Subject: Pallet shuttle with rail carrier for frozen stores

Good morning,

We integrate automatic pallet stores. For a frozen-food customer we need a rail carrier with an on-board pallet shuttle, one to each rack level. With similar sites we expect to take 50 machines a year. The carrier runs along the aisle, exchanges pallets with the lift's conveyor at the aisle's edge, and sends the shuttle into storage lanes on either side.

The loads are Euro pallets, 1,200 by 800 mm and up to 1,500 kg, with the long side across the lane. Their undersides stand 168 mm above the aisle rails, both in the lanes and on the lift's conveyor, which runs at 0.2 m/s. Lanes are up to 25 m deep. The loaded carrier should run at 2 m/s and stop from that within 2 m. The shuttle should reach 2 m/s empty and 1.2 m/s loaded. The carrier must not travel unless the shuttle is home.

The aisle is 1,500 mm wide between the lanes' mouths. Its rails are 80 mm wide and 160 mm high, with inner faces 1,340 mm apart, and nothing may hang below them. The machine may be 2.8 m long and stand 1.2 m above the rails. Our hoist lifts 1,250 kg.

The store is kept at -25 °C. Each machine gets 400 V three-phase, 6 kW. Fitters can't stay in the cold for long, so wearing and electrical parts should come from ordinary trade stock.

With each machine we want a short piece of rack for acceptance runs: two aisle rails and one pallet place of a lane, with at least 0.8 m of carrier travel each way.

We aim at EUR 45,000 for machine and rack together.

Kind regards,
Project purchasing

## Design

**What the aisle and the pallet dictate**

X runs along the aisle, Y along the lanes, and heights count from the rail top. I allow 1,000 kg for the machine, so the loaded carrier weighs 2,500 kg, or 24.5 kN. It has eight wheels, but a stiff frame on uneven rails may stand on four: 6.1 kN each. A pallet at the bay's edge, on its way to the lift, loads one side more, with up to 8 kN a wheel. The loaded shuttle weighs about 1,725 kg (16.9 kN), or 4.2 kN a wheel on four of its eight.

The pallet's underside at 168 mm sets the shuttle's height. The lowered deck is at 153, the raised deck at 193, and the pan's underside at 20. Drives, lift and wheels share what lies between.

**The main choices**

| Question | Chosen | Alternative | Why it loses |
|---|---|---|---|
| Shuttle power | tether on a reel | battery | weak at -25 °C, and there is little room beside two gearmotors in a flat chassis |
| Handover at the lift | two chain strands | rollers across the bay | they fill the place where the shuttle parks |
| Driven carrier axles | two of four | one | stopping needs a friction of 0.49 instead of 0.25 |
| Deck lift | four eccentrics | hydraulic cylinders | they need pressure to hold the load; eccentrics rest at dead centre |
| Structure | welded laser-cut plate | castings | patterns don't pay at 50 a year and this price |

The shuttle's bay lies between a low housing with the control cabinet and a tall one with the travel drive and reel.

**Stopping 2.5 tonnes on two driven axles**

Stopping from 2 m/s in 1.65 m takes 2²/(2 × 1.65) = 1.21 m/s², or 3.0 kN. One axle carries 6.1 kN and would slip on frosted rails; two carry 12.3 kN. A chain therefore couples the two axles under the hood. With the cabinet ahead, stopping takes some weight off them; the friction then needed is to be worked out.

The wheel's middle is 69 mm outside its bearing's middle. At 6.1 kN the 40 mm axle sees 6,100 × 69 / (π × 40³/32) = 67 MPa, or 88 MPa at 8 kN. That suits C45 bright bar without shoulders, but fatigue at the driven axles' keyways, which see the same bending, is still to be worked out. A spacer and an end cap hold each wheel, with 0.5 mm of end play.

**What each axis needs and gets**

| Axis | Need | Drive |
|---|---|---|
| Carrier | 3.0 kN to stop | 4 kW, 7.5:1; 1.9 kN rated, 3.4 kN peak |
| Conveyor | 14.7 kN × 0.1 × 43.2 mm = 64 Nm | 0.75 kW, 32:1; 140 Nm |
| Shuttle | 16.9 kN × 0.02 = 0.34 kN rolling | 1.5 kW, 9:1; 0.7 kN rated, 1.9 kN peak |
| Lift | 15.35 kN × 20 mm = 307 Nm | 0.75 kW, 95:1; 400 Nm |
| Reel | 25 m × 0.23 kg/m × 9.81 × 0.3 = 17 N of tether drag, 4 Nm | 0.37 kW, 12.5:1; 30 Nm |

**Chains that roll instead of slide**

If the chain's plates slid on plastic at a friction of 0.25, the conveyor would need 159 Nm, more than its 140. The wear strips therefore have two ridges on which the chain's rollers roll, while the plates hang 2.7 mm clear. Polyethylene shrinks about 0.0002 × 480 × 45 = 4.3 mm at the outermost screws, so each strip is fixed in the middle and slotted by 6 mm each way elsewhere.

**Lifting inside a flat chassis**

Two shafts carry four eccentrics of 20 mm throw, and half a turn lifts the deck 40 mm. Each roller takes 3.8 kN, 73.5 mm outside its bearing, which gives 106 MPa in the 30 mm shaft. I choose 42CrMo4, since an uneven load can double that. The shafts' keyways and 8 mm cross holes have yet to be calculated for fatigue. Two chains time the shafts. The deck's beams run in bronze guides, one close and one wide, so that welding errors can't jam them. The low deck calls for slim synchronous gearmotors for the lift and the shuttle's travel; the carrier's own axes use ordinary ones.

**Leading the tether out to either side**

The drum holds 34 m of 12 mm cable in five layers. Keeping two turns on the core leaves 34 - 2 × π × 0.392 = 31.5 m. At its rated 660°/s the innermost layer pays out 2.26 m/s. One sheave leads the cable under the floor, and two more turn it to either lane, all at a radius of 8 diameters. Polyethylene slides hold it off the steel, and a split bell mouth grips it where it enters the shuttle.

**Pieces and how they are made**

| Pieces | Material | Process and what it asks |
|---|---|---|
| Frame and chassis plates, lugs | mostly S355, 8 mm | laser, tap, weld, paint; flat outlines |
| Aisle rails, belly beams, chain tubes | S355 hollow section | saw, drill |
| Covers, hood | S235, 3 mm | laser, fold, powder coat |
| Deck; its beams | S235, 4 mm; S355, 20 mm | laser; the deck folded on four sides |
| Cabinet shell, door | DC01, 2 mm | laser, fold |
| Carrier axles, conveyor shaft | C45 | sawn bright bar, milled keyways |
| Shuttle and lift shafts, eccentrics | 42CrMo4 | turn, mill |
| Wear strips, cable slides | HDPE | saw; rout or drill |
| Sheaves, skids | acetal | turn |
| Bell mouth | PA12 | sintered powder; no mould |
| Deck guides | phosphor bronze | mill |

Wheels, flange bearings, sprockets, chains, gearmotors, rail brushes and switchgear are catalogue parts.

**Cold, cables and safe stops**

A 300 W heater warms the cabinet. At an estimated loss of 10 W a degree it holds +5 °C. Field leads plug in under the cabinet; those for the tall housing cross beneath the bay in a tray. A conductor rail feeds the carrier.

Two inductive safety sensors in the floor each see their own flag under the shuttle, only within 20 mm of home. Without both, the carrier doesn't travel. A pair of end buffers takes 1.2 kJ, while a full-speed run carries ½ × 2,500 × 2² = 5 kJ. Marker strips therefore order a slow-down over the last 1.7 m.

**Building and servicing**

The frame, chassis, deck, drum and cabinet are welded and coated first. Rail brushes, conveyor, axles, wheels and reel follow, then the cabinet and covers. The carrier is lifted onto its rails, the shuttle is set in the bay, and its tether is clamped and plugged in. For service, the hatch opens the shuttle from above. Each carrier wheel comes off after one end screw, once the machine is lifted clear of the lanes.

**Check against the email**

- 1,500 kg: the drives worked out above carry it, as do the carrier axles and lift shafts away from their notches, which stay open. The rest of the load path, with the hatch under the pallet's middle, and wheel life in the cold, are to be tested.
- Pallet height and handover: met; the chains' tops are at 168 mm and run at 0.2 m/s. The 1,260 mm bay leaves a pallet 30 mm at each end. The lowered deck passes 15 mm under a stored pallet; whether one sags less than that at 1,500 kg is to be tested.
- 25 m lanes: met, with 31.5 m of usable tether for 25 + 0.75 m from the aisle's middle.
- Carrier at 2 m/s: met by the drive, whose rated 1.9 kN faces 25.8 kN × 0.02 = 0.52 kN of rolling. Stopping within 2 m: 1.65 m calculated, to be tested on frosted rails.
- Shuttle speeds: the drive and reel reach 2 m/s; the loaded run is to be tested.
- No travel with the shuttle out: met by the two sensors.
- Aisle of 1,500 mm: met; 1,476 mm over the chain beams' end plates leaves 12 mm a side, less 1.5 mm of guide play.
- Nothing below the rails: met; the machine ends 12 mm above their undersides, and its conductor rail 10 mm.
- Length and height: met, 2,490 of 2,800 mm overall and 1,070 of 1,200 mm above the rails.
- 1,250 kg hoist: machine and rack are put at 1,370 kg, the rack at 370, which leaves 1,000. Adding up the pieces gives nearer 1,130, which would raise the carrier's loads above by about 5%. Met either way, and the shuttle's 225 kg are lifted separately, which leaves 905; the first machine is to be weighed.
- -25 °C: to be tested, once steel grades, lubricants and the parts outside the heated cabinet are specified for it.
- 400 V, 6 kW: met at rated load, 4/0.85 + 0.3 + 0.24 = 5.2 kW. Hard acceleration near full speed would briefly exceed it, as 3.4 kN at 2 m/s alone is 6.8 kW. Before the first run, the travel inverter is therefore set to hold the motor to its rated 4 kW when it drives, but not when it brakes; this costs some acceleration.
- Trade-stock parts: met for wheels, bearings, chains, drives, rail brushes and switchgear; missed for wear strips, cable slides, sheaves, skids, sweepers, deck guides and bell mouths, which are made to drawing. Question to the buyer: will a spare set of these with each machine do?
- Piece of rack: met, with 1 m of travel each way for the 0.8 asked.
- EUR 45,000: not costed; quotes are needed before release. Tool-free plate work, plain bar axles and catalogue drives serve it.

Three weak spots remain. The bell mouth's rim clears a tether on its slide by only 5 mm, and less under a full pallet; how far tyres and chassis give must be calculated, and both made stiffer if that uses it up. The end buffers depend on the slow-down, and here a need is missed: each pair must take a full-speed run at the heavier weight, ½ × 2,630 × 2² = 5.3 kJ, but takes 1.2. The lane's pair falls just short too: a loaded shuttle brings ½ × 1,725 × 1.2² = 1.24 kJ. The buffers' stroke and force and the rail ties are to be worked out, and the rack may grow longer. Frost may take the grip that stopping needs, a friction of 0.25. Four brushes, each 60 mm wide for a 50 mm tyre, therefore sweep the rails ahead of the driven wheels, two for each direction of travel; if the carrier still overruns 2 m on frost, the idle axles need brakes too, which halves the friction needed.

The model that follows doesn't have such buffers yet, and can't be released without them.

design.py (build123d, millimetres) builds the pieces and their assembly, and ends with product, the parts list, where each made piece names the folder of its shop programs. Part 1 of 5:

FILE: design.py
"""Rail carrier with a tethered pallet shuttle, for 1,500 kg Euro pallets, on a short piece of its rack.

X runs along the aisle, Y along the lanes. Heights are measured from the top of the aisle rails.
"""

import functools
import math
from collections import defaultdict
from contextlib import contextmanager

from build123d import *


X, Y, Z = Vector(1, 0, 0), Vector(0, 1, 0), Vector(0, 0, 1)
SIDES = (-1, 1)
CUT = Mode.SUBTRACT

# Stock
PLATE, THICK_PLATE, COVER, DECK_SHEET, CABINET_SHEET, LANE_SHEET, MOUNT_SHEET, RUBBER_SHEET = 8, 20, 3, 4, 2, 5, 5, 5
CLEAR = {4: 4.5, 5: 5.5, 6: 6.6, 8: 9, 10: 11, 12: 13.5, 14: 15.5, 16: 17.5}
PITCH = {4: 0.7, 5: 0.8, 6: 1, 8: 1.25, 10: 1.5, 12: 1.75, 14: 2, 16: 2}
PLATE_BEND = 1.5 * PLATE
SUNK_HEAD = 2.24  # ISO 10642 head across, in thread diameters
LEAD_IN, FIT = 0.5, 0.02  # a seat for a hub or bearing is FIT under its size
GRIP = 0.6  # rubber bushes and grommets are this much over their holes, and under their cables

# Aisle rails and one pallet place of a lane
RAIL_H, RAIL_W, RAIL_WALL, RAIL_INNER = 160, 80, 5, 670
RAIL_HOLE_D, RAIL_HOLES = 7, [(x, z) for x in range(-2010, 2000, 440) for z in (-50, -78)]
TRAVEL, LANE_TRAVEL = 1000, 1400  # as far as this piece of rack goes
BUFFER_D, BUFFER_L, BUFFER_Z, BUFFER_PAD, BUFFER_STUD, LANE_BUFFER_X = 100, 150, -55, 110, 18, 420  # a pair takes 1.2 kJ
# Loaded, the carrier stops from 2 m/s in 1,650. Each end has a slow-down strip on a track of its own, and a limit marker
SLOW_ZONE, OVERRUN, TRACKS_Y = 1700, 100, -580
TRACKS = {"slow left": (-1010, -54), "limit": (-1050, -102), "slow right": (-1090, -78)}  #: x, z
LANE_LENGTH, LANE_FOOT, LANE_SEAT, LANE_TOP, BEARER_FLANGE, BEARER_L, BEARERS = 1540, 100, 90, 168, 60, 1200, 3
FLARE, FLARE_L, FLARE_W, FLARE_Z, FLARE_NOTCH = 10, 60, 22, 61, (30, 95)  # lead-in at the lane's mouth
SKATE_X, SKATE_L, SKATE_W, SKATE_T, SKATE_RAMP, SKATE_SCREW = 45, 200, 40, 10, (10, 3), 90  # cable slides
CONDUCTOR_X, CONDUCTOR_L, CONDUCTOR_DEPTH, CONDUCTOR_Z, POLE_PITCH = -1050, 2400, 24, -108, 20
CONDUCTOR_SCREWS, CONDUCTOR_SHIFT, FEED_L = (-1125, -375, 375, 1125), 7, 60  # held next to the feed; from there on it slides in slots, for the cold
POLE_W, POLE_T, POLE_TAIL = 8, 2, 20  # copper bars, whose tails go into the feed and the end cap
FEED_X = -(CONDUCTOR_L + FEED_L) / 2
RAIL_SCREWS = [(CONDUCTOR_X + x, CONDUCTOR_Z) for x in CONDUCTOR_SCREWS] + [(CONDUCTOR_X + FEED_X, CONDUCTOR_Z + s * 32) for s in SIDES]
CAP_SCREW = (CONDUCTOR_X - FEED_X, CONDUCTOR_Z)
TARGET = 200  # the aisle laser's foil

# Carrier body
HALF_L, HALF_W, BAY = 1200, 665, 630
LOW_TOP, HOOD_X, HOOD_TOP, LEDGE_END = 280, 755, 740, 790
HOOD_PLAY = 1.5  # the side plates end this far behind the hood's front, so that it drops over them
BELLY_Y, BEAM_W, BEAM_H, BEAM_WALL = 510, 50, 90, 5
INSIDE_Y = HALF_W - PLATE
FRAME_X = HALF_L - COVER - PLATE
FRAME_TOP = LOW_TOP - COVER
WALL_TOP = FRAME_TOP - PLATE
BELLY_Z = -PLATE - BEAM_H
BEAM_Y = BELLY_Y - BEAM_W / 2
TIE_X = HALF_L + TRAVEL + BUFFER_L + THICK_PLATE
EYES, EYE_PAD = [(sx * 690, sy * 620) for sx in SIDES for sy in SIDES], 56
END_SCREWS = [(y, z) for y in (-600, 600) for z in (50, 248)] + [(0, 50), (-40, 248)]
REAR_SCREWS = [(y, z) for y in (-638, 638) for z in (50, 350, 660)] + [(0, -45)]
LIP_DROP, LIP_SCREWS = 45, [(y, 712) for y in (-450, 0, 450)]
HOOD_SCREW_Y, HOOD_SCREW_Z, POST_W, POST_TOP = 642, (312, 565), 30, 620
LID_SCREWS = [(-1180, -640), (-1180, -395), (-1180, -145), (-1180, 640), (-800, 200), (-800, 500)]
LEDGE_SCREWS = [(648, s * y) for s in SIDES for y in (215, 245)]
SLOT_Y, SLOT_Z = (639, 656), 636
LASER_WINDOW = (-505, -340, 147, 213)
GUARD_Y, GUARD_Z, GUARD_H, GUARD_OUT = 565, 240, 50, 63
GUARD_BAR_X, GUARD_BAR_D, GUARD_BAR_WALL, GUARD_BAR_L = -1244, 26.9, 3.2, GUARD_Y - PLATE
REFLECTOR_X, REFLECTOR_Z, REFLECTOR_TILT, REFLECTOR_D = -816, 330, 12, 82
REFLECTOR_SCREWS = [(-842, 253), (-814, 253)]
REFLECTOR_IN = 32

# Carrier travel
WHEEL_D, WHEEL_W, WHEEL_Y, TYRE, WHEEL_HUB_D, WHEEL_HUB_L, HUB_CAP_T = 200, 50, 680, 8, 86, 40, 4
AXLES_X, AXLE_Z, AXLE_D = (-1045, -775, 775, 1045), WHEEL_D / 2, 40
AXLE_HALF = WHEEL_Y + WHEEL_HUB_L
WHEEL_KEY_Y = WHEEL_Y + WHEEL_HUB_L / 2
WHEEL_SPACER_D, WHEEL_SPACER_WALL, WHEEL_SPACER_L = 48.3, 4, 24.5  # 0.5 short of the bearing, so that the end screws load no bearing
DISC_D, DISC_T, DISC_EDGE = 36, 8, 1
SQUARE_BOLTS = [(sx * 51, sy * 51) for sx in SIDES for sy in SIDES]  # UCF208 flange unit
OVAL_BOLTS = [(s * 58.5, 0) for s in SIDES]  # UCFL206 flange unit
DOWEL_D, DOWEL_L, SQUARE_DOWELS, OVAL_DOWELS = 6, 20, [(s * 28, 56) for s in SIDES], [(s * 43, 15) for s in SIDES]
SQUARE_FLANGE, OVAL_FLANGE, SQUARE_GRUB, OVAL_GRUB = 15, 13, 44, 35.5
SHAFT_D, SHAFT_HOLE, AXLE_HOLE, ACCESS_D = 30, 44, 56, 34
KEYS = {40: (12, 8, 5), 30: (8, 7, 4), 25: (8, 7, 4)}  # DIN 6885 by shaft: width, height, depth in the shaft
SHORT_KEY, WHEEL_KEY, LONG_KEY, KEY_PLAY = 28, 32, 56, 0.3
DRIVE_Y, DRIVE_W, DRIVE_ARM, COUPLING_Y = 325, 150, 170, -540
COUPLING_IDLER, TAKE_UP, IDLER_OUT, IDLER_LUG_T = (880, 184), 22, 29, 15  # chain idlers: their slots, and their teeth from the plate
DRIVE_BOLTS = [(sx * 55, sy * 55) for sx in SIDES for sy in SIDES]
GEAR_W, GEAR_ARM, GEAR_OFFSET, COLLAR = 100, 110, 40, 14  # small bevel gearmotors
GEAR_BOLTS = [(sx * 35, sy * 35) for sx in SIDES for sy in SIDES]
ARM_GAP, BUSH_D, BUSH_L, CLEVIS_PLAY = 45, 30, 20, 0.2
SPACER_L = ARM_GAP - (BUSH_L - PLATE) / 2
GUIDE_X, GUIDE_D, GUIDE_PLAY = 910, 80, 1.5  # the rails are welded to a gauge bar, within 1
GUIDE_Y = RAIL_INNER - GUIDE_D / 2 - GUIDE_PLAY
PIN_D, PIN_L, PIN_HEAD, PIN_HEAD_L, END_PIN_HEAD_L = 17, 36, 24, 3.5, 14
COLLECTOR_Y, COLLECTOR_BOLTS = 580, [(s * 70, CONDUCTOR_Z - 20) for s in SIDES]
LASER_Y, LASER_Z, LASER_W, LASER_BASE, LASER_TILT, LASER_BOLTS = -415, 180, 80, 12, 6, [(-1165, 180), (-1120, 180)]
LENS_Y = LASER_Y - (LASER_W + LASER_BASE) / 2
BARRIER_SCREWS = [(793, 648), (818, 654)]
# Brushes ahead of the driven wheels, for either direction of travel: x of the lug, and the way the brush faces. Their tips touch the rail
BRUSH_W, BRUSH_T, BRUSH_Z, BRUSH_SCREWS = 60, 12, (30, 60), [(s * 18, 45) for s in SIDES]
BRUSH_Y, BRUSHES = WHEEL_Y + WHEEL_W / 2, [(AXLES_X[2] - 120, -X), (AXLES_X[3] + 120, X)]

# Chain conveyor; the chains are ISO 606 10B and 08B: pitch, roller, inner width, plate height
CHAIN_10B, CHAIN_08B, DUPLEX = (15.875, 10.16, 9.65, 14.7), (12.7, 8.5, 7.75, 11.8), 16.6
CHAIN_X, CHAIN_GAP, CHAIN_END, CHAIN_BED = 533, 40, 735, 153
IDLER_Y, IDLER_TEETH, DRIVE_TEETH, COUPLING_TEETH = 695, 13, 17, 20
TUBE_H, TUBE_WALL, TUBE_HALF, STRIP_X, STRIP_T = 30, 4, 655, (-27, 31), 8
STRIP_SLOT, STRIP_GROOVE, RIDGE_W = 37, 5, 9  # the rollers roll on two ridges, the plates run 2.7 clear
STRIP_SCREWS, STRIP_SHIFT, STRIP_HOLE, STRIP_TAP = range(-480, 481, 240), 6, 5, 9  # held in the middle; the ends shrink 5 at -30 C
STRIP_SCREW_X = (CHAIN_GAP + PLATE) / 2
TRACK_X = CHAIN_X - CHAIN_GAP / 2 - PLATE
TRACK_BEVEL, TRACK_BEVEL_ANGLE = 6, 12.5  # lead-in for the shuttle coming home
LANE_STOP_HALF = TRACK_X - 15
BEAM_TOP = round(CHAIN_BED + (CHAIN_10B[3] - CHAIN_10B[1]) / 2 - STRIP_T, 1)
IDLER_Z, KEEPER_DROP, END_PLATE_Z = 127.2, 28, (72, 150)
CONVEYOR_Y, CONVEYOR_Z, SNUB_Y, SNUB_Z, SNUB_TRAVEL = -200, -50, -180, 61, 20
CONVEYOR_GEAR_X = BAY + PLATE + ARM_GAP + PLATE
CONVEYOR_ENDS = (-CONVEYOR_GEAR_X - GEAR_W - COLLAR, BAY + PLATE + 44)
BLOCK, JACK_Y, JACK_OUT = 34, -140, 12  # chain tensioner
PALLET_SENSORS, RESISTOR = [(s * 430, 210) for s in SIDES], (250, 135)  # on the low bay wall
PARKED_SENSORS, PARKED_FLAG = [(-160, 318), (-240, 404)], 30  # each sees its own flag only, within 20 of home

# Cable reel and the tether's way
REEL_X, REEL_Y, REEL_Z, REEL_D, CORE_D, REEL_W, REEL_HUB_D = 945, -220, 400, 600, 380, 60, 60
TETHER_D, TURNS, LAYERS = 12, 5, 5
COIL_R = CORE_D / 2 + (LAYERS - 0.5) * TETHER_D  # to the middle of the outer layer
# The tether's inner end is held by a bush in the flange, and slants out onto the core through a notch beside the other flange
REEL_BUSH, REEL_BUSH_HOLE, CORE_NOTCH_ANGLE, CORE_NOTCH_W = (X * 165).rotate(Axis.Z, 120), 24, 20, TETHER_D + 4
STANDS_X = (805, 1007)
REEL_GEAR_X = STANDS_X[1] + PLATE + ARM_GAP + PLATE
REEL_ENDS = (STANDS_X[0] - 42, REEL_GEAR_X + GEAR_W + COLLAR)
SLIP_RING_BOLTS, SLACK_Z = [(0, s * 58) for s in SIDES], 25
SHEAVE_R, SHEAVE_RIM, SHEAVE_W = 8 * TETHER_D, 105, 20  # to the cable's middle
# From under the first sheave the tether rises straight to the nip of two more, which lie in its plane and turn it to either lane
RISE, RUN_L, FAIRLEAD_Y, FAIRLEAD_LEG_X = math.radians(8.25), 657, SHEAVE_RIM + 1, 395
RUN, RUN_UP = Vector(-math.cos(RISE), 0, math.sin(RISE)), Vector(math.sin(RISE), 0, math.cos(RISE))
FIRST_SHEAVE = Vector(REEL_X - SHEAVE_R, 0, -PLATE)
NIP = FIRST_SHEAVE - RUN_UP * SHEAVE_R + RUN * RUN_L
KEEPERS = [((SHEAVE_RIM + 5) * math.cos(a), -(SHEAVE_RIM + 5) * math.sin(a)) for a in map(math.radians, (10, 50, 90))]
SHEAVES = [(FIRST_SHEAVE, Y)] + [(NIP + Y * s * FAIRLEAD_Y, RUN_UP) for s in SIDES]
TRAY_Y, TRAY_Z, RUN_Z, PARKED_Z, RISER_X = (150, 452), -72, -50, -62, 700
RING_X, RING_LEADS, LEAD_STAND_Y = 850, {"shuttle": -25, "tether signals": 0, "lift": 25}, 60
TRAY_WINDOW, STAND_WINDOW, EDGING = (TRAY_Y[0] + 5, TRAY_Y[1] - 8, TRAY_Z + COVER, -30), (40, 90), 3  # wide enough for the plugs

# Shuttle
DECK_X, DECK_Y, DECK_TOP, SKIRT_Z, SIDE_SKIRT_Z = 410, 560, 153, 28, 95
HATCH_X, HATCH_Y, HATCH_GAP, HATCH_LAP = 255, 365, 1, 25  # flush, so that the pallet bears on the beams
HATCH_SCREW_X, HATCH_SCREWS_Y = 245, (-320, 0, 320)
HATCH_SCREWS = [(s * HATCH_SCREW_X, y) for s in SIDES for y in HATCH_SCREWS_Y]
DECK_UNDER = DECK_TOP - DECK_SHEET
RUNNER_D, RUNNER_W, RUNNER_X, RUNNER_HUB_L, JOURNAL_D = 125, 50, 430, 44, 25
RUNNER_Z = RUNNER_D / 2
MOTOR_Y, MOTOR_Z, MOTOR_SQUARE, MOTOR_L, MOTOR_PILOT = 6 * CHAIN_10B[0], 78, 114, 322, 56
MOTOR_ENDS = [(-20, 0, 6), (-MOTOR_L, -238, 14)]  # square flange and brake housing: from, to, corner
LIFT_Y, LIFT_TAKE_UP, DRIVEN_Y, STUB_Y, THROW = 14.5 * CHAIN_10B[0], 6, 463, 330, 20
TENSION_Y, TENSION_FOOT, TENSION_Z, CHAIN_ROLLER_D = 346, 42, 46, 62  # chain idlers, where new chains set them
MOTOR_BOLTS = [(sx * 42, sy * 42) for sx in SIDES for sy in SIDES]
PAN_Z, CHASSIS_TOP, CHASSIS_Y = 20, 116, 546  # the tether trails between pan and cable slides
PAN_TOP = PAN_Z + COVER
PAN_NOTCH_D = 50  # half rounds in the pan's edges, under the axles' bearings
MOTOR_WALL_X, LIFT_WALL_X, CHEEK_X, CHAINS_X, LIFT_CHAINS_X = 165, 278, 394, (202, 222), (200, 224)
SPROCKET_KEYWAY = (125, 232)
CRANK_D, CRANK_X, CRANK_L, CRANK_BORE_L, CRANK_PIN, ROLLER_D, ROLLER_W = 66, 288, 34, 25, 8, 62, 25
FLAGS_X, FLAG_REACH = (-25, 25), 25  # dead-centre switches
DECK_BEAM_X, DECK_BEAM_Y, HORN_W, HORN_Z, RIB_H, LEAD_Z = 335, 531.5, 30, 30, 30, 134
DECK_BEAM_Z = MOTOR_Z - THROW + ROLLER_D / 2
SLIDE_W, SLIDE_L, SLIDE_Z, SLIDE_SCREWS, SLIDE_MOUTH = 45, 30, (45, 111), (60, 96), (4, 10)
CLOSE_GUIDE, WIDE_GUIDE = (THICK_PLATE + 2, 13.5), (THICK_PLATE + 10, 10)  # slot, back: one beam is guided, the other floats
CORNER_X, CORNER_W, CORNER_Y, CORNER_TOP, CORNER_SCREW, CORNER_SCREW_Z = 437, 120, (564, 610), 87, 50, 60
CORNER_SHEET, CORNER_BEND = 6, 8  # the side rollers steer the loaded shuttle into the lane
SIDE_ROLLER_D, SIDE_ROLLER_Y, SIDE_PLAY = 50, 577, 1.5
SIDE_ROLLER_X = TRACK_X - SIDE_ROLLER_D / 2 - SIDE_PLAY
NOSE_Y = CORNER_Y[1] + RUBBER_SHEET + COVER
SKIDS, SKID_D, SKID_T, SKID_EDGE = [(sx * 355, sy * 530) for sx in SIDES for sy in SIDES], 60, 9, 2
RANGER_X, RANGER_Z, RANGER_L, RANGER_SCREWS, RANGER_LEAD_X, RANGER_TILT = 347, 94, 28, (-38, 20), 360, math.radians(6)
EDGE_CELLS, EDGE_WINDOW = [(-s * 195, s * 520) for s in SIDES], 12  # look up through the deck for a pallet's edges
BELL_R, BELL_Z, BELL_RIM, BELL_WALL, BELL_TOP = 6 * TETHER_D, PAN_Z - 1, 80, 4, 103  # the tether's bell mouth
BELL_FOOT, BELL_FEET, BELL_LUG, BELL_SCREWS = 6, [(s * 92, 12) for s in SIDES], 10, [(s * 18, BELL_TOP - 10) for s in SIDES]
NECK_GAP, NECK_SLIT = 2, 45  # the halves stand apart at the neck, so that their screws squeeze the tether
BOX_X, BOX_Y, BOX_TOP, BOX_SOCKET_Z, TETHER_SOCKET_Z = 130, (345, 425), 116, 100, 95  # junction box
BOX_FEET = [(s * (BOX_X + 10), sum(BOX_Y) / 2) for s in SIDES]
# Its sockets: x, side, thread
BOX_SOCKETS = {
    "shuttle": (-110, -1, 23), "encoder": (-82, -1, 12), "near ranger": (-60, -1, 12), "low switch": (-38, -1, 12), "tether": (0, -1, 35), "high switch": (38, -1, 12),
    "near cell": (60, -1, 12), "thermistor": (82, -1, 12), "lift": (110, -1, 23), "far cell": (-60, 1, 12), "far ranger": (60, 1, 12),
}
# Keyed connectors M12 x 1, M23 x 1 and MIL-DTL-5015 size 22 (1 3/8-18): across, long, pitch
PLUGS, PLUG_GRIP, SOCKET_OUT = {12: (15, 45, 1), 23: (28, 60, 1), 35: (40.5, 60, 1.41)}, 7, 9

# Control cabinet
CAB_X, CAB_Y, CAB_W, CAB_H = (-1205, -835), 230, 700, 760
CAB_NEAR, CAB_FAR, CAB_TOP, CAB_FOOT = CAB_Y - CAB_W / 2, CAB_Y + CAB_W / 2, LOW_TOP + CAB_H, LOW_TOP + 2
DOOR_X, DOOR_LIP, DOOR_INSET, DOOR_SWING = -1220, 12, 2, 185
CAB_FRAME, BAR_W, SEAL_W, SEAL_T, SEAL_WALL, SEAL_ARCH = 32, 15, 12, 5.4, 1, 4  # the hollow seal, 6 high when free, is squeezed to 5 on a rim of flat bar
RIM_Y, RIM_Z = (CAB_NEAR + 14.5, CAB_FAR - 14.5), (CAB_FOOT + 14.5, CAB_TOP - 16.5)
PLINTH_X, PLINTH_TOP, PLINTH_SCREWS = -1177, 322, [(x, 299) for x in (-1150, -1013, -876)]
CAB_BOLTS = [(x, y) for x in (-1140, -900) for y in (-48, 520)]
ENTRY = (-1110, -880, 0, 452)  # cable entry in the cabinet floor
VENTS, VENT, VENT_CUT, VENT_OUT = [(77, 868), (395, 452)], 240, 222, 13
LOCKS, HINGES_Z, HINGE_D = [(-78, 900), (-78, 420)], (420, 900), 12
CAM_L, CAM_W, CAM_T, CAM_RAMP, LOCK_T, LOCK_SCREW = 18, 12, 4, (10, 2.8), 4, 14
DOOR_CLIP, WALL_CLIP, CLIP_OUT = Vector(DOOR_X + CABINET_SHEET, 530, 420), Vector(-1150, CAB_FAR - CABINET_SHEET, 430), 7  # the fan's lead loops between them
PANEL_BOX, PANEL_BOX_SIZE = (-1076, 946), (204, 110, 55)
PANEL_BOX_SCREWS = [(sx * 94, sy * 47) for sx in SIDES for sy in SIDES]
BOX_GLANDS, BOX_GLAND_OUT, WALL_GLANDS_X, WALL_GLAND_Z = (-74, -50, 47, 73), 30, (-1154, -1124, -1027, -999), 781
ISOLATOR, ISOLATOR_SCREWS = (-1080, 617), [(sx * 36, sy * 36) for sx in SIDES for sy in SIDES]
KEY_SWITCH, SOCKET, SOCKET_SCREWS = (-960, 617), (-1080, 471), [(sx * 23, sy * 23) for sx in SIDES for sy in SIDES]
ROOF_STOP, HOOD_STOP = (-1110, 20), (268, 655)  # stop buttons above the controls and at the hood end
ANTENNA, ANTENNA_SCREWS = (-95, 805), (-80, 80)
STANDOFF_L, STANDOFFS = 20, [(y, z) for y in (-50, 520) for z in (345, 985)]
MOUNT_X = CAB_X[1] - CABINET_SHEET - STANDOFF_L - MOUNT_SHEET
INVERTERS_Y, INVERTER_Z, INVERTER_H, INVERTER_LUG = (85, 170, 255, 340, 430), 880, 170, 94
FUSES_Y, DIN_Z, DIN_L, DIN_SCREWS = 10, (670, 450), 600, (-285, 0, 285)
DIN_ROW = {"Breaker": (-25,), "Control breaker": (31,), "Contactor": (85, 133), "Power supply": (195,), "Controller": (335,), "Safety relay": (461,), "Radio client": (502,)}
EARTH, LUG_L = (-20, 375), 22  # the main earth stud, on the mounting plate
# Each other metal body has its own: foot, direction
STUDS = {
    "shell": (Vector(-1120, CAB_FAR - CABINET_SHEET, 620), -Y), "door": (Vector(DOOR_X + CABINET_SHEET, 470, 690), X), "frame": (Vector(-FRAME_X, 0, 150), X),
    "shuttle": (Vector(0, 510, PAN_TOP), Z), "rack": (Vector(-TIE_X, 580, -60), X),
}
LOWER_ROW = {"Circuit protector": -25, "Terminal strip": 215, "Heater": 470}
POWER_X, SIGNAL_X, SUPPLY_X = -1030, -900, -1090
# Leads that plug in under the cabinet floor: x, y, diameter
LEADS = {
    "supply": (SUPPLY_X, 20, 14), "conveyor": (POWER_X, INVERTERS_Y[0], 10), "reel": (POWER_X, INVERTERS_Y[1], 10), "shuttle": (POWER_X, INVERTERS_Y[2], 12),
    "lift": (POWER_X, INVERTERS_Y[3], 10), "resistor": (POWER_X, 395, 8), "travel": (POWER_X, INVERTERS_Y[4], 14),
    "laser": (SIGNAL_X, 20, 6), "near pallet": (SIGNAL_X, 40, 5), "far pallet": (SIGNAL_X, 60, 5), "thermal switch": (SIGNAL_X, 97, 5),
    "slow left": (SIGNAL_X, 117, 5), "limit": (SIGNAL_X, 137, 5), "slow right": (SIGNAL_X, 157, 5), "near barrier": (SIGNAL_X, 184, 5), "far barrier": (SIGNAL_X, 204, 5),
    "reel encoder": (SIGNAL_X, 224, 6), "slack": (SIGNAL_X, 244, 5), "hood stop": (SIGNAL_X, HOOD_STOP[0], 5), "tether signals": (SIGNAL_X, 290, 8),
    "parked 1": (SIGNAL_X, PARKED_SENSORS[0][1], 5), "encoder": (SIGNAL_X, 384, 7), "parked 2": (SIGNAL_X, PARKED_SENSORS[1][1], 5),
}
FLOOR_SOCKETS = {name: (x, y, 12 if x == SIGNAL_X else 23) for name, (x, y, _) in LEADS.items()}
EARTH_GLANDS, FLOOR_TOP = [(SUPPLY_X, 50), (SUPPLY_X, 75)], LOW_TOP + COVER


# ---------------------------------------------------------------- features


def rect(u0, u1, v0, v1, r=0, mode=Mode.ADD):
    """A rectangle between two corners, in the open sketch."""
    with Locations(((u0 + u1) / 2, (v0 + v1) / 2)):
        if r:
            RectangleRounded(abs(u1 - u0), abs(v1 - v0), r, mode=mode)
        else:
            Rectangle(abs(u1 - u0), abs(v1 - v0), mode=mode)


def holes(d, points, about=(0, 0)):
    with Locations(*[(about[0] + u, about[1] + v) for u, v in points]):
        Circle(d / 2, mode=CUT)


def outline(*corners):
    """A polygon through corners (u, v) or (u, v, radius), counter-clockwise."""
    with BuildSketch(mode=Mode.PRIVATE) as shape:
        Polygon(*[c[:2] for c in corners], align=None)
        for u, v, r in (c for c in corners if len(c) > 2):
            fillet(shape.vertices().sort_by_distance((u, v, 0))[0], r)
    return shape.sketch


def folded(line, t, r):
    """The section of a folded sheet; the metal lies left of the line."""
    points = [Vector(*p) for p in line]
    ways = [(b - a).normalized() for a, b in zip(points, points[1:])]
    face, back = [], []
    for k, p in enumerate(points):
        before, after = ways[max(k - 1, 0)], ways[min(k, len(ways) - 1)]
        turn = round(before.cross(after).Z)
        q = p + Z.cross(before + after) * t / (1 + before.dot(after))
        face.append((p.X, p.Y, r + t * (turn > 0))[: 3 if turn else 2])
        back.append((q.X, q.Y, r + t * (turn < 0))[: 3 if turn else 2])
    return outline(*face, *reversed(back))


def seat(point, way, up=Z):
    """A place whose z points along way and whose y points up."""
    return Location(Plane(Vector(*point), X if abs(way.Z) > 0.999 else up.cross(way), way))


def block(x0, x1, y0, y1, z0, z1, mode=Mode.ADD):
    with Locations(((x0 + x1) / 2, (y0 + y1) / 2, (z0 + z1) / 2)):
        Box(abs(x1 - x0), abs(y1 - y0), abs(z1 - z0), mode=mode)


def rod(d, length, starts=((0, 0, 0),), way=Z, mode=Mode.ADD):
    with Locations(*[seat(p, way) for p in starts]):
        Cylinder(d / 2, length, align=(Align.CENTER, Align.CENTER, Align.MIN), mode=mode)


def drill(d, depth, starts, way):
    rod(d, depth, starts, way, CUT)


def tap(d, depth, starts, way):
    """Blind tapped holes: the thread, and the core hole three pitches deeper."""
    drill(d, depth, starts, way)
    drill(core(d), depth + 3 * PITCH[d], starts, way)


def core(d):
    return {8: 6.8, 12: 10.2}.get(d, d - PITCH[d])


def countersink(d, depth, mouths, way):
    """Through holes for ISO 10642 screws that go in along way."""
    drill(CLEAR[d], depth, mouths, way)
    with Locations(*[seat(p, way) for p in mouths]):
        Cone(SUNK_HEAD * d / 2, d / 2, (SUNK_HEAD - 1) * d / 2, align=(Align.CENTER, Align.CENTER, Align.MIN), mode=CUT)


def turned(*profile, mode=Mode.ADD):
    """Revolves a profile of (radius, z) about Z."""
    revolve(Plane.XZ * outline(*profile), Axis.Z, mode=mode)


def bar(d, z0, z1):
    """The profile of a plain shaft with lead-ins."""
    return [(0, z0), (d / 2 - LEAD_IN, z0), (d / 2, z0 + LEAD_IN), (d / 2, z1 - LEAD_IN), (d / 2 - LEAD_IN, z1), (0, z1)]


def keyways(ways):
    """Round-ended keyways (shaft diameter, from, to) on the +y side of a shaft along Z."""
    for d, z0, z1 in ways:
        width, height, depth = KEYS[d]
        extrude(Plane((0, d / 2 - depth, (z0 + z1) / 2), Z, Y) * key_outline(z1 - z0, width), height, mode=CUT)


def key_outline(length, width):
    with BuildSketch(mode=Mode.PRIVATE) as shape:
        SlotOverall(length, width)
    return shape.sketch


def key_top(d):
    return d / 2 + KEYS[d][1] - KEYS[d][2]


def keyed_bore(d, z0, z1, grub=None):
    """An H7 bore with its DIN 6885 keyway, and an M6 set screw over the key."""
    drill(d, z1 - z0, [(0, 0, z0)], Z)
    block(-KEYS[d][0] / 2, KEYS[d][0] / 2, 0, key_top(d) + KEY_PLAY, z0, z1, CUT)
    if grub is not None:
        drill(6, 40, [(0, 0, grub)], Y)


def hollow_section(length, w, h, wall, plane):
    with BuildSketch(mode=Mode.PRIVATE) as section:
        RectangleRounded(w, h, 2 * wall)
        RectangleRounded(w - 2 * wall, h - 2 * wall, wall, mode=CUT)
    extrude(plane * section.sketch, length / 2, both=True)


def hexagon(flats, z0, z1, mode=Mode.ADD):
    with BuildSketch(mode=Mode.PRIVATE) as section:
        RegularPolygon(flats / 2, 6, major_radius=False)
    extrude(Plane.XY.offset(z0) * section.sketch, z1 - z0, mode=mode)


# ---------------------------------------------------------------- rack


def make_aisle_rail():
    with BuildPart() as part:
        hollow_section(2 * (TIE_X + RAIL_W), RAIL_W, RAIL_H, RAIL_WALL, Plane.YZ)
        drill(5, RAIL_WALL, [(x, -RAIL_W / 2, z + RAIL_H / 2) for x, z in RAIL_SCREWS + [CAP_SCREW]], Y)
        drill(RAIL_HOLE_D, RAIL_WALL, [(x, RAIL_W / 2, z + RAIL_H / 2) for x, z in RAIL_HOLES], -Y)
    return part.part


def make_rail_tie():
    with BuildPart() as part:
        hollow_section(2 * RAIL_INNER, RAIL_W, RAIL_H, RAIL_WALL, Plane.XZ)
    return part.part


def skate_screws(y, z):
    return [(SKATE_X + s * SKATE_SCREW, y, z) for s in SIDES]


def make_lane_bearer():
    top = RAIL_H - PLATE
    with BuildPart() as part:
        with BuildSketch(Plane.YZ):
            add(folded([(BEARER_FLANGE, top), (0, top), (0, 0), (BEARER_FLANGE, 0)], LANE_SHEET, LANE_SHEET))
        extrude(amount=BEARER_L / 2, both=True)
        drill(4, LANE_SHEET, skate_screws(BEARER_FLANGE / 2, top), -Z)
    return part.part


def make_lane_rail():  # wheels on the lower flange, pallets on the upper
    half = LANE_LENGTH / 2
    with BuildPart() as part:
        with BuildSketch(Plane.XZ):
            add(folded([(LANE_SEAT, LANE_TOP), (0, LANE_TOP), (0, 0), (-LANE_FOOT, 0)], PLATE, PLATE_BEND))
        extrude(amount=half, both=True)
        for s in SIDES:
            block(0, PLATE, s * half, s * (half - FLARE_L), *FLARE_NOTCH, CUT)
    return part.part


def make_lane_flare():
    with BuildPart() as part:
        with BuildSketch():
            add(outline((FLARE, 0, 2), (FLARE_W, 0), (FLARE_W, FLARE_L), (0, FLARE_L)))
        extrude(amount=THICK_PLATE / 2, both=True)
    return part.part


def make_lane_rib():  # props web and pallet flange on the bearer
    top, out = LANE_TOP - PLATE, LANE_SEAT - 5
    with BuildPart() as part:
        with BuildSketch(Plane.XZ):
            add(outline((PLATE, -PLATE), (out, -PLATE), (out, top), (PLATE + PLATE_BEND, top), (PLATE, top - PLATE_BEND)))
            rect(0, FLARE_W, FLARE_Z - THICK_PLATE / 2 - 0.3, FLARE_Z + THICK_PLATE / 2 + 0.3, mode=CUT)
        extrude(amount=PLATE / 2, both=True)
    return part.part


def skate_section():
    half, (run, drop) = SKATE_W / 2, SKATE_RAMP
    return [(-half, 0), (half, 0), (half, SKATE_T - drop), (half - run, SKATE_T), (run - half, SKATE_T), (-half, SKATE_T - drop)]


def make_cable_slide():  # keeps the tether off the steel
    with BuildPart() as part:
        with BuildSketch(Plane.YZ):
            add(outline(*skate_section()))
        extrude(amount=SKATE_L / 2, both=True)
        countersink(4, SKATE_T, [(s * SKATE_SCREW, 0, SKATE_T) for s in SIDES], -Z)
    return part.part


def make_lane_stop():
    with BuildPart() as part:
        hollow_section(2 * LANE_STOP_HALF, RAIL_W, RAIL_H, RAIL_WALL, Plane.YZ)
    return part.part


def make_buffer_pad():
    with BuildPart() as part:
        with BuildSketch():
            RectangleRounded(BUFFER_PAD, BUFFER_PAD, 6)
            holes(12, [(0, 0)])
        extrude(amount=THICK_PLATE)
    return part.part


def make_target_post():  # carries the aisle laser's foil
    half = TARGET / 2 + 5
    with BuildPart() as part:
        with BuildSketch(Plane.YZ):
            add(outline((-45, 0), (45, 0), (half, LASER_Z - half), (half, LASER_Z + half, 5), (-half, LASER_Z + half, 5), (-half, LASER_Z - half)))
        extrude(amount=-PLATE)
    return part.part


def make_target_foil():
    with BuildPart() as part:
        block(0, 1, -TARGET / 2, TARGET / 2, -TARGET / 2, TARGET / 2)
    return part.part


def marker(length):
    with BuildPart() as part:
        block(-length / 2, length / 2, 0, 1, -9, 9)
    return part.part


def make_buffer():
    with BuildPart() as part:
        turned((0, -BUFFER_STUD), (6, -BUFFER_STUD), (6, 0), (BUFFER_D / 2, 0), (BUFFER_D / 2, BUFFER_L, 12), (0, BUFFER_L))
    return part.part


def poles():
    return [(k - 1.5) * POLE_PITCH for k in range(4)]


def sliding_holes(places):
    """Slots along the conductor rail, for the screws that let it shrink and grow."""
    with BuildSketch(mode=Mode.PRIVATE) as slots:
        with Locations(*[(x, 0) for x in places]):
            SlotCenterToCenter(2 * CONDUCTOR_SHIFT, CLEAR[5])
    extrude(Plane.XZ * slots.sketch, CONDUCTOR_DEPTH, mode=CUT)


def make_conductor_rail():
    with BuildPart() as part:
        with BuildSketch(Plane.YZ):
            rect(-CONDUCTOR_DEPTH, 0, -2 * POLE_PITCH - 2, 2 * POLE_PITCH + 2)
            for z in poles():
                rect(-CONDUCTOR_DEPTH, POLE_T - CONDUCTOR_DEPTH / 2, z - POLE_W / 2, z + POLE_W / 2, mode=CUT)
        extrude(amount=CONDUCTOR_L / 2, both=True)
        drill(CLEAR[5], CONDUCTOR_DEPTH, [(CONDUCTOR_SCREWS[0], 0, 0)], -Y)
        sliding_holes(CONDUCTOR_SCREWS[1:])
    return part.part


def pole_bar(x0, x1, z, mode=Mode.ADD):
    block(x0, x1, -CONDUCTOR_DEPTH / 2, POLE_T - CONDUCTOR_DEPTH / 2, z - POLE_W / 2, z + POLE_W / 2, mode)


def make_conductor_bar():
    with BuildPart() as part:
        pole_bar(-CONDUCTOR_L / 2 - POLE_TAIL, CONDUCTOR_L / 2 + POLE_TAIL, 0)
    return part.part


def rail_end(side):
    """An insulating block that takes the bars' tails in its face toward side."""
    block(-FEED_L / 2, FEED_L / 2, -CONDUCTOR_DEPTH, 0, -2 * POLE_PITCH - 2, 2 * POLE_PITCH + 2)
    for z in poles():
        pole_bar(side * (FEED_L / 2 - POLE_TAIL), side * FEED_L / 2, z, CUT)


def make_mains_feed():
    with BuildPart() as part:
        rail_end(1)
        rod(44, 30, [(0, -CONDUCTOR_DEPTH, 0)], -Y)
        drill(38, 25, [(0, -CONDUCTOR_DEPTH - 30, 0)], Y)
        drill(CLEAR[5], CONDUCTOR_DEPTH, [(0, 0, z - CONDUCTOR_Z) for _, z in RAIL_SCREWS[-2:]], -Y)
    return part.part


def make_end_cap():
    with BuildPart() as part:
        rail_end(-1)
        sliding_holes([0])
    return part.part


# ---------------------------------------------------------------- carrier frame


def make_base_plate():
    with BuildPart() as part:
        with BuildSketch():
            rect(-FRAME_X, FRAME_X, -INSIDE_Y, INSIDE_Y)
            rect(-BAY, BAY, -HALF_W, HALF_W)
            rect(-1150, -660, -440, 446, 20, CUT)  # well for the conveyor drive
            rect(RISER_X - 35, RISER_X + 35, TRAY_Y[0], 446, 20, CUT)  # cables rise here
            rect(FIRST_SHEAVE.X - SHEAVE_RIM - 6, FIRST_SHEAVE.X + SHEAVE_RIM + 6, -14, 14, 6, CUT)
            rect(FIRST_SHEAVE.X - 29, FIRST_SHEAVE.X + 29, -200, 26, 6, CUT)  # for the sheave's hub, and its spanner
            rect(SKATE_X - SKATE_L / 2 - 5, FAIRLEAD_LEG_X - 5, -430, 430, 20, CUT)  # the tether comes up here
            rect(SKATE_X - SKATE_L / 2 - 5, SKATE_X + SKATE_L / 2 + 5, -BELLY_Y, BELLY_Y, 3, CUT)  # for the cable slides
            for y0, y1 in ((-430, -60), (60, 280)):
                rect(-390, -110, y0, y1, 30, CUT)  # hand holes under the shuttle
            for s in SIDES:
                rect(s * (CHAIN_X - 19.5), s * (CHAIN_X + 19.5), -505, CONVEYOR_Y + 65, 6, CUT)
                with Locations(*[(s * GUIDE_X, t * GUIDE_Y) for t in SIDES]):
                    SlotOverall(CLEAR[10] + 4, CLEAR[10], rotation=90, mode=CUT)
            holes(18, PARKED_SENSORS)
        extrude(amount=-PLATE)
    return part.part


def make_belly_beam():
    with BuildPart() as part:
        hollow_section(2 * FRAME_X, BEAM_W, BEAM_H, BEAM_WALL, Plane.YZ)
        drill(4, BEAM_WALL, skate_screws(0, BEAM_H / 2), -Z)
    return part.part


def axle_seats(axles):
    for x in axles:
        holes(AXLE_HOLE, [(x, AXLE_Z)])
        holes(CLEAR[14], SQUARE_BOLTS, (x, AXLE_Z))
        holes(DOWEL_D, SQUARE_DOWELS, (x, AXLE_Z))


def make_low_side():
    with BuildPart() as part:
        with BuildSketch(Plane.XZ):
            rect(-HALF_L, -BAY, -PLATE, FRAME_TOP)
            axle_seats(AXLES_X[:2])
            holes(4, REFLECTOR_SCREWS)
        extrude(amount=PLATE / 2, both=True)
    return part.part


def make_tall_side():
    rear, front, top = HALF_L - COVER, HOOD_X + COVER + HOOD_PLAY, HOOD_TOP - COVER
    with BuildPart() as part:
        with BuildSketch(Plane.XZ):
            add(outline((BAY, -PLATE), (rear, -PLATE), (rear, top, 4), (front, top, 4), (front, FRAME_TOP), (BAY, FRAME_TOP)))
            axle_seats(AXLES_X[2:])
            holes(CLEAR[5] + 0.5, BARRIER_SCREWS)
        extrude(amount=PLATE / 2, both=True)
    return part.part


def bay_wall(low):
    with BuildPart() as part:
        with BuildSketch(Plane.YZ):
            rect(-INSIDE_Y, INSIDE_Y, 0, WALL_TOP)
            holes(36, [(SNUB_Y, SNUB_Z)])  # for the spanner
            if low:
                holes(18, PALLET_SENSORS)
                holes(5, [(0, s * INVERTER_LUG) for s in SIDES], RESISTOR)
        extrude(amount=PLATE / 2, both=True)
    return part.part


def make_low_bay_wall():
    return bay_wall(True)


def make_tall_bay_wall():
    return bay_wall(False)


def end_outline(half, top, foot=-PLATE):
    return outline((-BELLY_Y, BELLY_Z), (BELLY_Y, BELLY_Z), (BELLY_Y, foot), (half, foot), (half, top), (-half, top), (-half, foot), (-BELLY_Y, foot))


def end_windows():
    for s in SIDES:
        rect(s * 60, s * 440, BELLY_Z + 22, 100, 15, CUT)
        rect(s * 60, s * 570, 25, 226, 15, CUT)


def make_front_frame():
    with BuildPart() as part:
        with BuildSketch(Plane.YZ):
            add(end_outline(INSIDE_Y, WALL_TOP))
            end_windows()
            holes(6, END_SCREWS)
        extrude(amount=PLATE / 2, both=True)
    return part.part


def make_rear_frame():
    with BuildPart() as part:
        with BuildSketch(Plane.YZ):
            add(end_outline(INSIDE_Y, HOOD_TOP - 10))
            end_windows()
            rect(-618, 618, 270, 690, 15, CUT)
            rect(HOOD_STOP[0] - 30, HOOD_STOP[0] + 30, HOOD_STOP[1] - 25, 710, 10)
            holes(22.5, [HOOD_STOP])
            holes(6, REAR_SCREWS + LIP_SCREWS)
        extrude(amount=PLATE / 2, both=True)
    return part.part


def make_top_frame():
    with BuildPart() as part:
        with BuildSketch():
            rect(-HALF_L + COVER, -BAY, -INSIDE_Y, INSIDE_Y)
            rect(-1140, -750, -590, -150, 20, CUT)
            rect(-780, -680, -100, 550, 20, CUT)
            rect(*ENTRY, 10, CUT)
            holes(16, EYES[:2])
            holes(6, LID_SCREWS)
            holes(8, CAB_BOLTS)
            holes(20, [(x, s * (INSIDE_Y - SQUARE_GRUB)) for x in AXLES_X[:2] for s in SIDES])  # for the driver
            holes(ACCESS_D, [(-GUIDE_X, s * GUIDE_Y) for s in SIDES])
        extrude(amount=-PLATE)
    return part.part


def make_ledge():
    with BuildPart() as part:
        with BuildSketch():
            rect(BAY, LEDGE_END, -INSIDE_Y, INSIDE_Y)
            holes(16, EYES[2:])
            holes(5, LEDGE_SCREWS)
            with Locations(*[(LEDGE_END, s * (INSIDE_Y - SQUARE_GRUB)) for s in SIDES]):
                SlotCenterToCenter(2 * (LEDGE_END - AXLES_X[2]), 20, mode=CUT)  # for the driver
        extrude(amount=-PLATE)
    return part.part


def make_eye_pad():
    with BuildPart() as part:
        with BuildSketch():
            RectangleRounded(EYE_PAD, EYE_PAD, 6)
            holes(16, [(0, 0)])
        extrude(amount=PLATE)
    return part.part


def make_hood_post():
    with BuildPart() as part:
        with BuildSketch(Plane.YZ):
            rect(-POST_W / 2, POST_W / 2, FRAME_TOP, POST_TOP)
            holes(6, [(0, z) for z in HOOD_SCREW_Z])
        extrude(amount=PLATE)
    return part.part


def make_brush_lug():  # stands out from the tall side, over the rail
    middle = BRUSH_Y - HALF_W
    with BuildPart() as part:
        with BuildSketch(Plane.YZ):
            rect(0, middle + BRUSH_W / 2, *BRUSH_Z)
            holes(5, BRUSH_SCREWS, (middle, 0))
        extrude(amount=PLATE / 2, both=True)
    return part.part


def make_cross_plate():
    half = BELLY_Y - BEAM_W
    with BuildPart() as part:
        with BuildSketch(Plane.YZ):
            rect(-half, half, BELLY_Z, -PLATE)
            rect(*TRAY_WINDOW, 8, CUT)
            rect(-20, 20, BELLY_Z - 20, -50, 10, CUT)  # for the tether
            holes(SHAFT_HOLE, [(CONVEYOR_Y, CONVEYOR_Z)])
            holes(CLEAR[14], OVAL_BOLTS, (CONVEYOR_Y, CONVEYOR_Z))
            holes(CLEAR[10], [(CONVEYOR_Y - GEAR_ARM, CONVEYOR_Z)])
        extrude(amount=PLATE / 2, both=True)
    return part.part


def make_cable_tray():
    near, far = TRAY_Y
    with BuildPart() as part:
        with BuildSketch(Plane.YZ):
            add(folded([(near, TRAY_Z + 35), (near, TRAY_Z), (far, TRAY_Z), (far, TRAY_Z + 35)], COVER, COVER))
        extrude(amount=BAY, both=True)
        with BuildSketch(Plane.XY.offset(TRAY_Z)):
            with Locations((0, (near + far) / 2)), GridLocations(200, 0, 6, 1):
                RectangleRounded(130, 230, 15)
        extrude(amount=COVER, mode=CUT)
    return part.part


def edging(y0, y1, z0, z1):
    """A rubber frame that stands proud of a window's edges."""
    rect(y0 - 10, y1 + 10, z0 - 10, z1 + 10, 6)
    rect(y0 + EDGING, y1 - EDGING, z0 + EDGING, z1 - EDGING, 6, CUT)


def make_tray_grommet():
    with BuildPart() as part:
        with BuildSketch(Plane.YZ):
            edging(*TRAY_WINDOW)
        extrude(amount=RUBBER_SHEET / 2, both=True)
    return part.part


def make_lead_stand():  # keeps the slip ring's leads off the drum
    with BuildPart() as part:
        with BuildSketch(Plane.XZ):
            add(outline((-32, 0), (32, 0), (32, REEL_Z + 60, 10), (-32, REEL_Z + 60, 10)))
            with Locations((0, REEL_Z)):
                RectangleRounded(*STAND_WINDOW, 8, mode=CUT)
        extrude(amount=PLATE)
    return part.part


def make_stand_grommet():
    with BuildPart() as part:
        with BuildSketch(Plane.XZ):
            edging(*(s * size / 2 for size in STAND_WINDOW for s in SIDES))
        extrude(amount=-RUBBER_SHEET)
    return part.part


def grommet(hole, lead, length):
    r, bore = (hole + GRIP) / 2, (lead - GRIP) / 2
    with BuildPart() as part:
        turned((bore, -length), (r - 0.6, -length), (r, 0.8 - length), (r, 0), (r + 2, 0), (r + 2, 2), (bore, 2))
    return part.part


def make_torque_lug():
    with BuildPart() as part:
        with BuildSketch(Plane.XZ):
            add(outline((-55, 0), (55, 0), (22, AXLE_Z + 22, 12), (-22, AXLE_Z + 22, 12)))
            holes(CLEAR[10], [(0, AXLE_Z)])
        extrude(amount=PLATE)
    return part.part


def make_sheave_lug():  # hangs under the base plate, with an ear round the pin
    reach = SHEAVE_RIM + 20
    with BuildPart() as part:
        with BuildSketch(Plane.XZ):
            add(outline((-65, 0), (-20, -reach, 10), (50, -reach, 30), (reach, -50, 30), (reach, 0), (22, 0), (22, 20, 12), (-22, 20, 12), (-22, 0)))
            holes(CLEAR[10], [(0, 0)])
            holes(6, KEEPERS)
        extrude(amount=PLATE)
    return part.part


def make_fairlead_bracket():
    pin = NIP - RUN_UP * PIN_L / 2
    knee = pin + RUN * (FAIRLEAD_LEG_X - pin.X) / RUN.X
    tip, window = pin + RUN * 25, knee + RUN * 50
    with BuildPart() as part:
        with BuildSketch(Plane.XZ):
            add(folded([(knee.X, -PLATE), (knee.X, knee.Z), (tip.X, tip.Z)], PLATE, PLATE_BEND))
        extrude(amount=FAIRLEAD_Y + 25, both=True)
        with BuildSketch(Plane.XZ):  # the tether passes through the fold
            add(outline(*[(p.X, p.Z) for p in (window + RUN_UP * 10, window - RUN_UP * 30)], (knee.X + 20, knee.Z - 30), (knee.X + 20, -24), (knee.X - 20, -24)))
        extrude(amount=20, both=True, mode=CUT)
        drill(CLEAR[10], PLATE, [pin + Y * s * FAIRLEAD_Y for s in SIDES], -RUN_UP)
    return part.part


def make_idler_lug():
    z = COUPLING_IDLER[1]
    with BuildPart() as part:
        with BuildSketch(Plane.XZ):
            add(outline((-35, 0), (35, 0), (22, z + TAKE_UP + 20, 10), (-22, z + TAKE_UP + 20, 10)))
            with Locations((0, z + TAKE_UP / 2 - 2)):
                SlotCenterToCenter(TAKE_UP, CLEAR[10], rotation=90, mode=CUT)
        extrude(amount=-IDLER_LUG_T)
    return part.part


def make_sensor_plate():
    x = TRACKS["limit"][0]
    with BuildPart() as part:
        with BuildSketch(Plane.XZ):
            add(outline((x - 60, -122, 10), (x + 60, -122, 10), (x + 60, -PLATE), (x - 60, -PLATE)))
            holes(18, TRACKS.values())
        extrude(amount=PLATE)
    return part.part


def make_collector_plate():
    with BuildPart() as part:
        with BuildSketch(Plane.XZ):
            add(outline((-90, -148, 10), (90, -148, 10), (90, -PLATE), (-90, -PLATE)))
            rect(-10, 10, -160, CONDUCTOR_Z + 2 * POLE_PITCH, 8, CUT)  # for the shoes' leads
            holes(CLEAR[6], COLLECTOR_BOLTS)
        extrude(amount=-PLATE)
    return part.part


def make_laser_lug():
    with BuildPart() as part:
        with BuildSketch(Plane.XZ):
            add(outline((-1185, 140, 8), (-1100, 140, 8), (-1100, 220), (-1142, WALL_TOP), (-1185, WALL_TOP)))
            holes(CLEAR[6], LASER_BOLTS[:1])
            with Locations(LASER_BOLTS[1]):
                SlotCenterToCenter(LASER_TILT, CLEAR[6], rotation=90, mode=CUT)  # tilts the beam
        extrude(amount=-PLATE)
    return part.part


def make_reel_stand():
    with BuildPart() as part:
        with BuildSketch(Plane.YZ):
            add(outline((-190, 0), (190, 0), (135, REEL_Z + 80, 30), (-90, REEL_Z + 80, 30)))
            add(outline((-120, 50, 20), (125, 50, 20), (90, REEL_Z - 100, 20), (-65, REEL_Z - 100, 20)), mode=CUT)
            holes(SHAFT_HOLE, [(0, REEL_Z)])
            holes(CLEAR[14], OVAL_BOLTS, (0, REEL_Z))
            holes(6, SLIP_RING_BOLTS, (0, REEL_Z))
            holes(CLEAR[10], [(GEAR_ARM, REEL_Z)])
            holes(18, [(0, SLACK_Z)])
        extrude(amount=PLATE)
    return part.part


# ---------------------------------------------------------------- covers and fittings


def make_front_cover():
    with BuildPart() as part:
        with BuildSketch(Plane.YZ):
            add(end_outline(INSIDE_Y - 1, FRAME_TOP - 1))
            rect(*LASER_WINDOW, 2, CUT)
            holes(CLEAR[6], END_SCREWS)
        extrude(amount=COVER)
    return part.part


def make_guard_bracket():
    with BuildPart() as part:
        with BuildSketch(Plane.XZ):
            add(outline((-GUARD_OUT, -GUARD_H / 2, 3), (0, -GUARD_H / 2), (0, GUARD_H / 2), (-GUARD_OUT, GUARD_H / 2, 3)))
        extrude(amount=PLATE / 2, both=True)
    return part.part


def make_guard_bar():
    with BuildPart() as part:
        with BuildSketch(Plane.XZ):
            Circle(GUARD_BAR_D / 2)
            Circle(GUARD_BAR_D / 2 - GUARD_BAR_WALL, mode=CUT)
        extrude(amount=GUARD_BAR_L / 2, both=True)
        drill(3, 6, [(0, 0, -GUARD_BAR_D / 2 - 1)], Z)  # weld vent
    return part.part


def make_rear_cover():
    with BuildPart() as part:
        with BuildSketch(Plane.YZ):
            add(end_outline(HALF_W, HOOD_TOP - LIP_DROP - 1))
            holes(CLEAR[6], REAR_SCREWS)
            holes(44, [HOOD_STOP])
            with Locations((400, 500), (-400, 500)), GridLocations(0, 18, 1, 10):
                SlotOverall(200, 7, mode=CUT)  # air for the motors
        extrude(amount=-COVER)
    return part.part

def make_hood():
    with BuildPart() as part:
        with BuildSketch(Plane.XZ):
            add(folded([(HALF_L, HOOD_TOP - LIP_DROP), (HALF_L, HOOD_TOP), (HOOD_X, HOOD_TOP), (HOOD_X, FRAME_TOP)], COVER, COVER))
        extrude(amount=HALF_W, both=True)
        for s in SIDES:
            block(HOOD_X, HOOD_X + 10, s * SLOT_Y[0], s * SLOT_Y[1], SLOT_Z, HOOD_TOP, CUT)
        drill(CLEAR[6], COVER, [(HOOD_X, s * HOOD_SCREW_Y, z) for s in SIDES for z in HOOD_SCREW_Z], X)
        drill(CLEAR[6] + 1, COVER, [(HALF_L, y, z) for y, z in LIP_SCREWS], -X)
    return part.part


def make_lid():
    with BuildPart() as part:
        with BuildSketch():
            rect(-HALF_L, -BAY, -HALF_W, HALF_W, 2)
            rect(-HALF_L - 10, CAB_X[1] + 2, CAB_NEAR - COVER - 1, CAB_FAR + COVER + 1, 2, CUT)
            with Locations(*EYES[:2]):
                RectangleRounded(EYE_PAD + 14, EYE_PAD + 14, 10, mode=CUT)
            holes(CLEAR[6], LID_SCREWS)
        extrude(amount=COVER)
    return part.part


def reflector_face():
    """The leaf that carries the reflector: it faces the light barrier in the hood."""
    tilt = math.radians(REFLECTOR_TILT)
    return Plane((REFLECTOR_X, 0, REFLECTOR_Z), (math.cos(tilt), 0, math.sin(tilt)), (-math.sin(tilt), 0, math.cos(tilt)))


def make_near_reflector_bracket():
    leaf, bend = reflector_face(), 2 * COVER
    top, foot = (leaf.from_local_coords((0, 0, s * 33)) for s in (1, -1))
    with BuildPart() as part:
        with BuildSketch(Plane.XZ):
            add(outline((-855, 235, 2), (-802, 235, 2), (-802, 285), (foot.X - 1, 285), (foot.X, foot.Z), (top.X, top.Z), (-855, top.Z, 2)))
        extrude(amount=COVER)
        with BuildSketch(leaf):
            add(folded([(-5, -COVER), (bend, -COVER), (bend, REFLECTOR_IN + 16)], COVER, COVER))
        extrude(amount=33, both=True)
        drill(CLEAR[5], COVER, [leaf.from_local_coords((bend, REFLECTOR_IN, 0))], -leaf.x_dir)
        countersink(4, COVER, [(x, -COVER, z) for x, z in REFLECTOR_SCREWS], Y)
    return part.part


def make_far_reflector_bracket():
    with BuildPart() as part:
        add(mirror(make_near_reflector_bracket(), Plane.XZ, mode=Mode.PRIVATE))
    return part.part


def make_reflector():
    with BuildPart() as part:
        turned((2.75, 0), (REFLECTOR_D / 2, 0, 2), (REFLECTOR_D / 2, 9, 2), (2.75, 9))
    return part.part


def make_rail_brush():  # the bristles are drawn as a block
    half = BRUSH_W / 2
    with BuildPart() as part:
        with BuildSketch():
            rect(-half, half, *BRUSH_Z)
            holes(CLEAR[5], BRUSH_SCREWS)
        extrude(amount=BRUSH_T)
        block(2 - half, half - 2, 0, BRUSH_Z[0], 2, BRUSH_T - 2)
    return part.part


def make_lifting_eye():  # DIN 580 M16
    with BuildPart() as part:
        turned((0, -27), (7, -27), (8, -26), (8, 0), (17.5, 0), (17.5, 4), (13, 12), (0, 12))
        with Locations(seat((0, 0, 31), Y)):
            Torus(24.5, 7)
    return part.part


# ---------------------------------------------------------------- wheels, bearings, shafts


def make_wheel_centre():
    rim, dish, hub = WHEEL_D / 2 - TYRE, 78, WHEEL_HUB_D / 2
    with BuildPart() as part:
        turned((0, 0), (hub, 0), (hub + 4, 16, 3), (dish - 3, 16, 3), (dish, 0), (rim, 0), (rim, WHEEL_W), (dish + 4, WHEEL_W), (dish + 3, WHEEL_W - 2),
               (dish, WHEEL_W - 2), (dish - 3, WHEEL_W - 16, 3), (hub + 4, WHEEL_W - 16, 3), (hub, WHEEL_HUB_L), (0, WHEEL_HUB_L))
        keyed_bore(AXLE_D, 0, WHEEL_HUB_L)
        drill(10, WHEEL_W, [(46, 38, 0)], Z)
    return part.part


def make_hub_cap():  # clamped to the axle's end; it keeps the wheel on
    with BuildPart() as part:
        with BuildSketch():
            Circle(WHEEL_HUB_D / 2)
            holes(CLEAR[10], [(0, 0)])
        extrude(amount=HUB_CAP_T)
    return part.part


def make_wheel_spacer():
    with BuildPart() as part:
        with BuildSketch():
            Circle(WHEEL_SPACER_D / 2)
            holes(WHEEL_SPACER_D - 2 * WHEEL_SPACER_WALL, [(0, 0)])
        extrude(amount=WHEEL_SPACER_L)
    return part.part


def tyre(d, width, thickness):
    with BuildPart() as part:
        turned((d / 2 - thickness, 0), (d / 2, 0, 2), (d / 2, width, 2), (d / 2 - thickness, width))
    return part.part


def make_wheel_tyre():
    return tyre(WHEEL_D, WHEEL_W, TYRE)


def make_runner_tyre():
    return tyre(RUNNER_D, RUNNER_W, TYRE)


def make_idle_runner_tyre():
    return tyre(RUNNER_D, RUNNER_W, TYRE)


def runner_disc(bore):
    rim = RUNNER_D / 2 - TYRE
    turned((bore / 2, 0), (28, 0), (30, 14), (rim - 8, 14), (rim - 6, 0), (rim, 0), (rim, RUNNER_W), (rim - 6, RUNNER_W), (rim - 8, 36), (30, 36), (28, RUNNER_HUB_L), (bore / 2, RUNNER_HUB_L))


def make_runner_centre():
    with BuildPart() as part:
        runner_disc(JOURNAL_D)
        keyed_bore(JOURNAL_D, 0, RUNNER_HUB_L)
    return part.part


def race(bore, outside, z0, z1, play=0, mode=Mode.ADD):
    """The inner ring of a sealed ball bearing, its balls shown as a band; with play, its room in the outer part."""
    r, mid = outside / 2 + play, (z0 + z1) / 2
    turned((bore / 2, z0), (r, z0), (r, mid - 4 - play), (r + 2, mid - 4 - play), (r + 2, mid + 4 + play), (r, mid + 4 + play), (r, z1), (bore / 2, z1), mode=mode)


def make_idle_runner_centre():
    with BuildPart() as part:
        runner_disc(JOURNAL_D)
        race(0, 46, 0, RUNNER_HUB_L, 0.05, CUT)
    return part.part


def make_idle_runner_race():
    with BuildPart() as part:
        race(JOURNAL_D, 46, 0, RUNNER_HUB_L)
    return part.part


def make_retaining_disc():
    with BuildPart() as part:
        turned((0, 0), (DISC_D / 2, 0), (DISC_D / 2, DISC_T - DISC_EDGE), (DISC_D / 2 - DISC_EDGE, DISC_T), (0, DISC_T))
        countersink(10, DISC_T, [(0, 0, DISC_T)], -Z)
    return part.part


def make_square_housing():  # UCF208
    with BuildPart() as part:
        with BuildSketch():
            RectangleRounded(130, 130, 14)
            holes(16, SQUARE_BOLTS)
            holes(DOWEL_D, SQUARE_DOWELS)
        extrude(amount=SQUARE_FLANGE)
        turned((0, SQUARE_FLANGE), (55, SQUARE_FLANGE), (50, 36, 4), (0, 36))
        race(0, 53, 0, 42, 0.05, CUT)
    return part.part


def make_square_insert():
    with BuildPart() as part:
        race(AXLE_D, 53, 2, 40)
        turned((AXLE_D / 2, 40), (26.5, 40), (26.5, 51), (AXLE_D / 2, 51))
        drill(8, 30, [(0, 0, SQUARE_GRUB)], Y)
    return part.part


def make_oval_housing():  # UCFL206
    with BuildPart() as part:
        with BuildSketch():
            add(outline((0, -44, 40), (96, 0, 15.5), (0, 44, 40), (-96, 0, 15.5)))
            holes(16, OVAL_BOLTS)
            holes(DOWEL_D, OVAL_DOWELS)
        extrude(amount=OVAL_FLANGE)
        turned((0, OVAL_FLANGE), (39, OVAL_FLANGE), (36, 31, 3), (0, 31))
        race(0, 41, 0, 34, 0.05, CUT)
    return part.part


def make_oval_insert():
    with BuildPart() as part:
        race(SHAFT_D, 41, 2, 32)
        turned((SHAFT_D / 2, 32), (20.5, 32), (20.5, 40), (SHAFT_D / 2, 40))
        drill(6, 25, [(0, 0, OVAL_GRUB)], Y)
    return part.part


CHAIN_ROLLER_W, CHAIN_ROLLER_GRUB = 16, 16
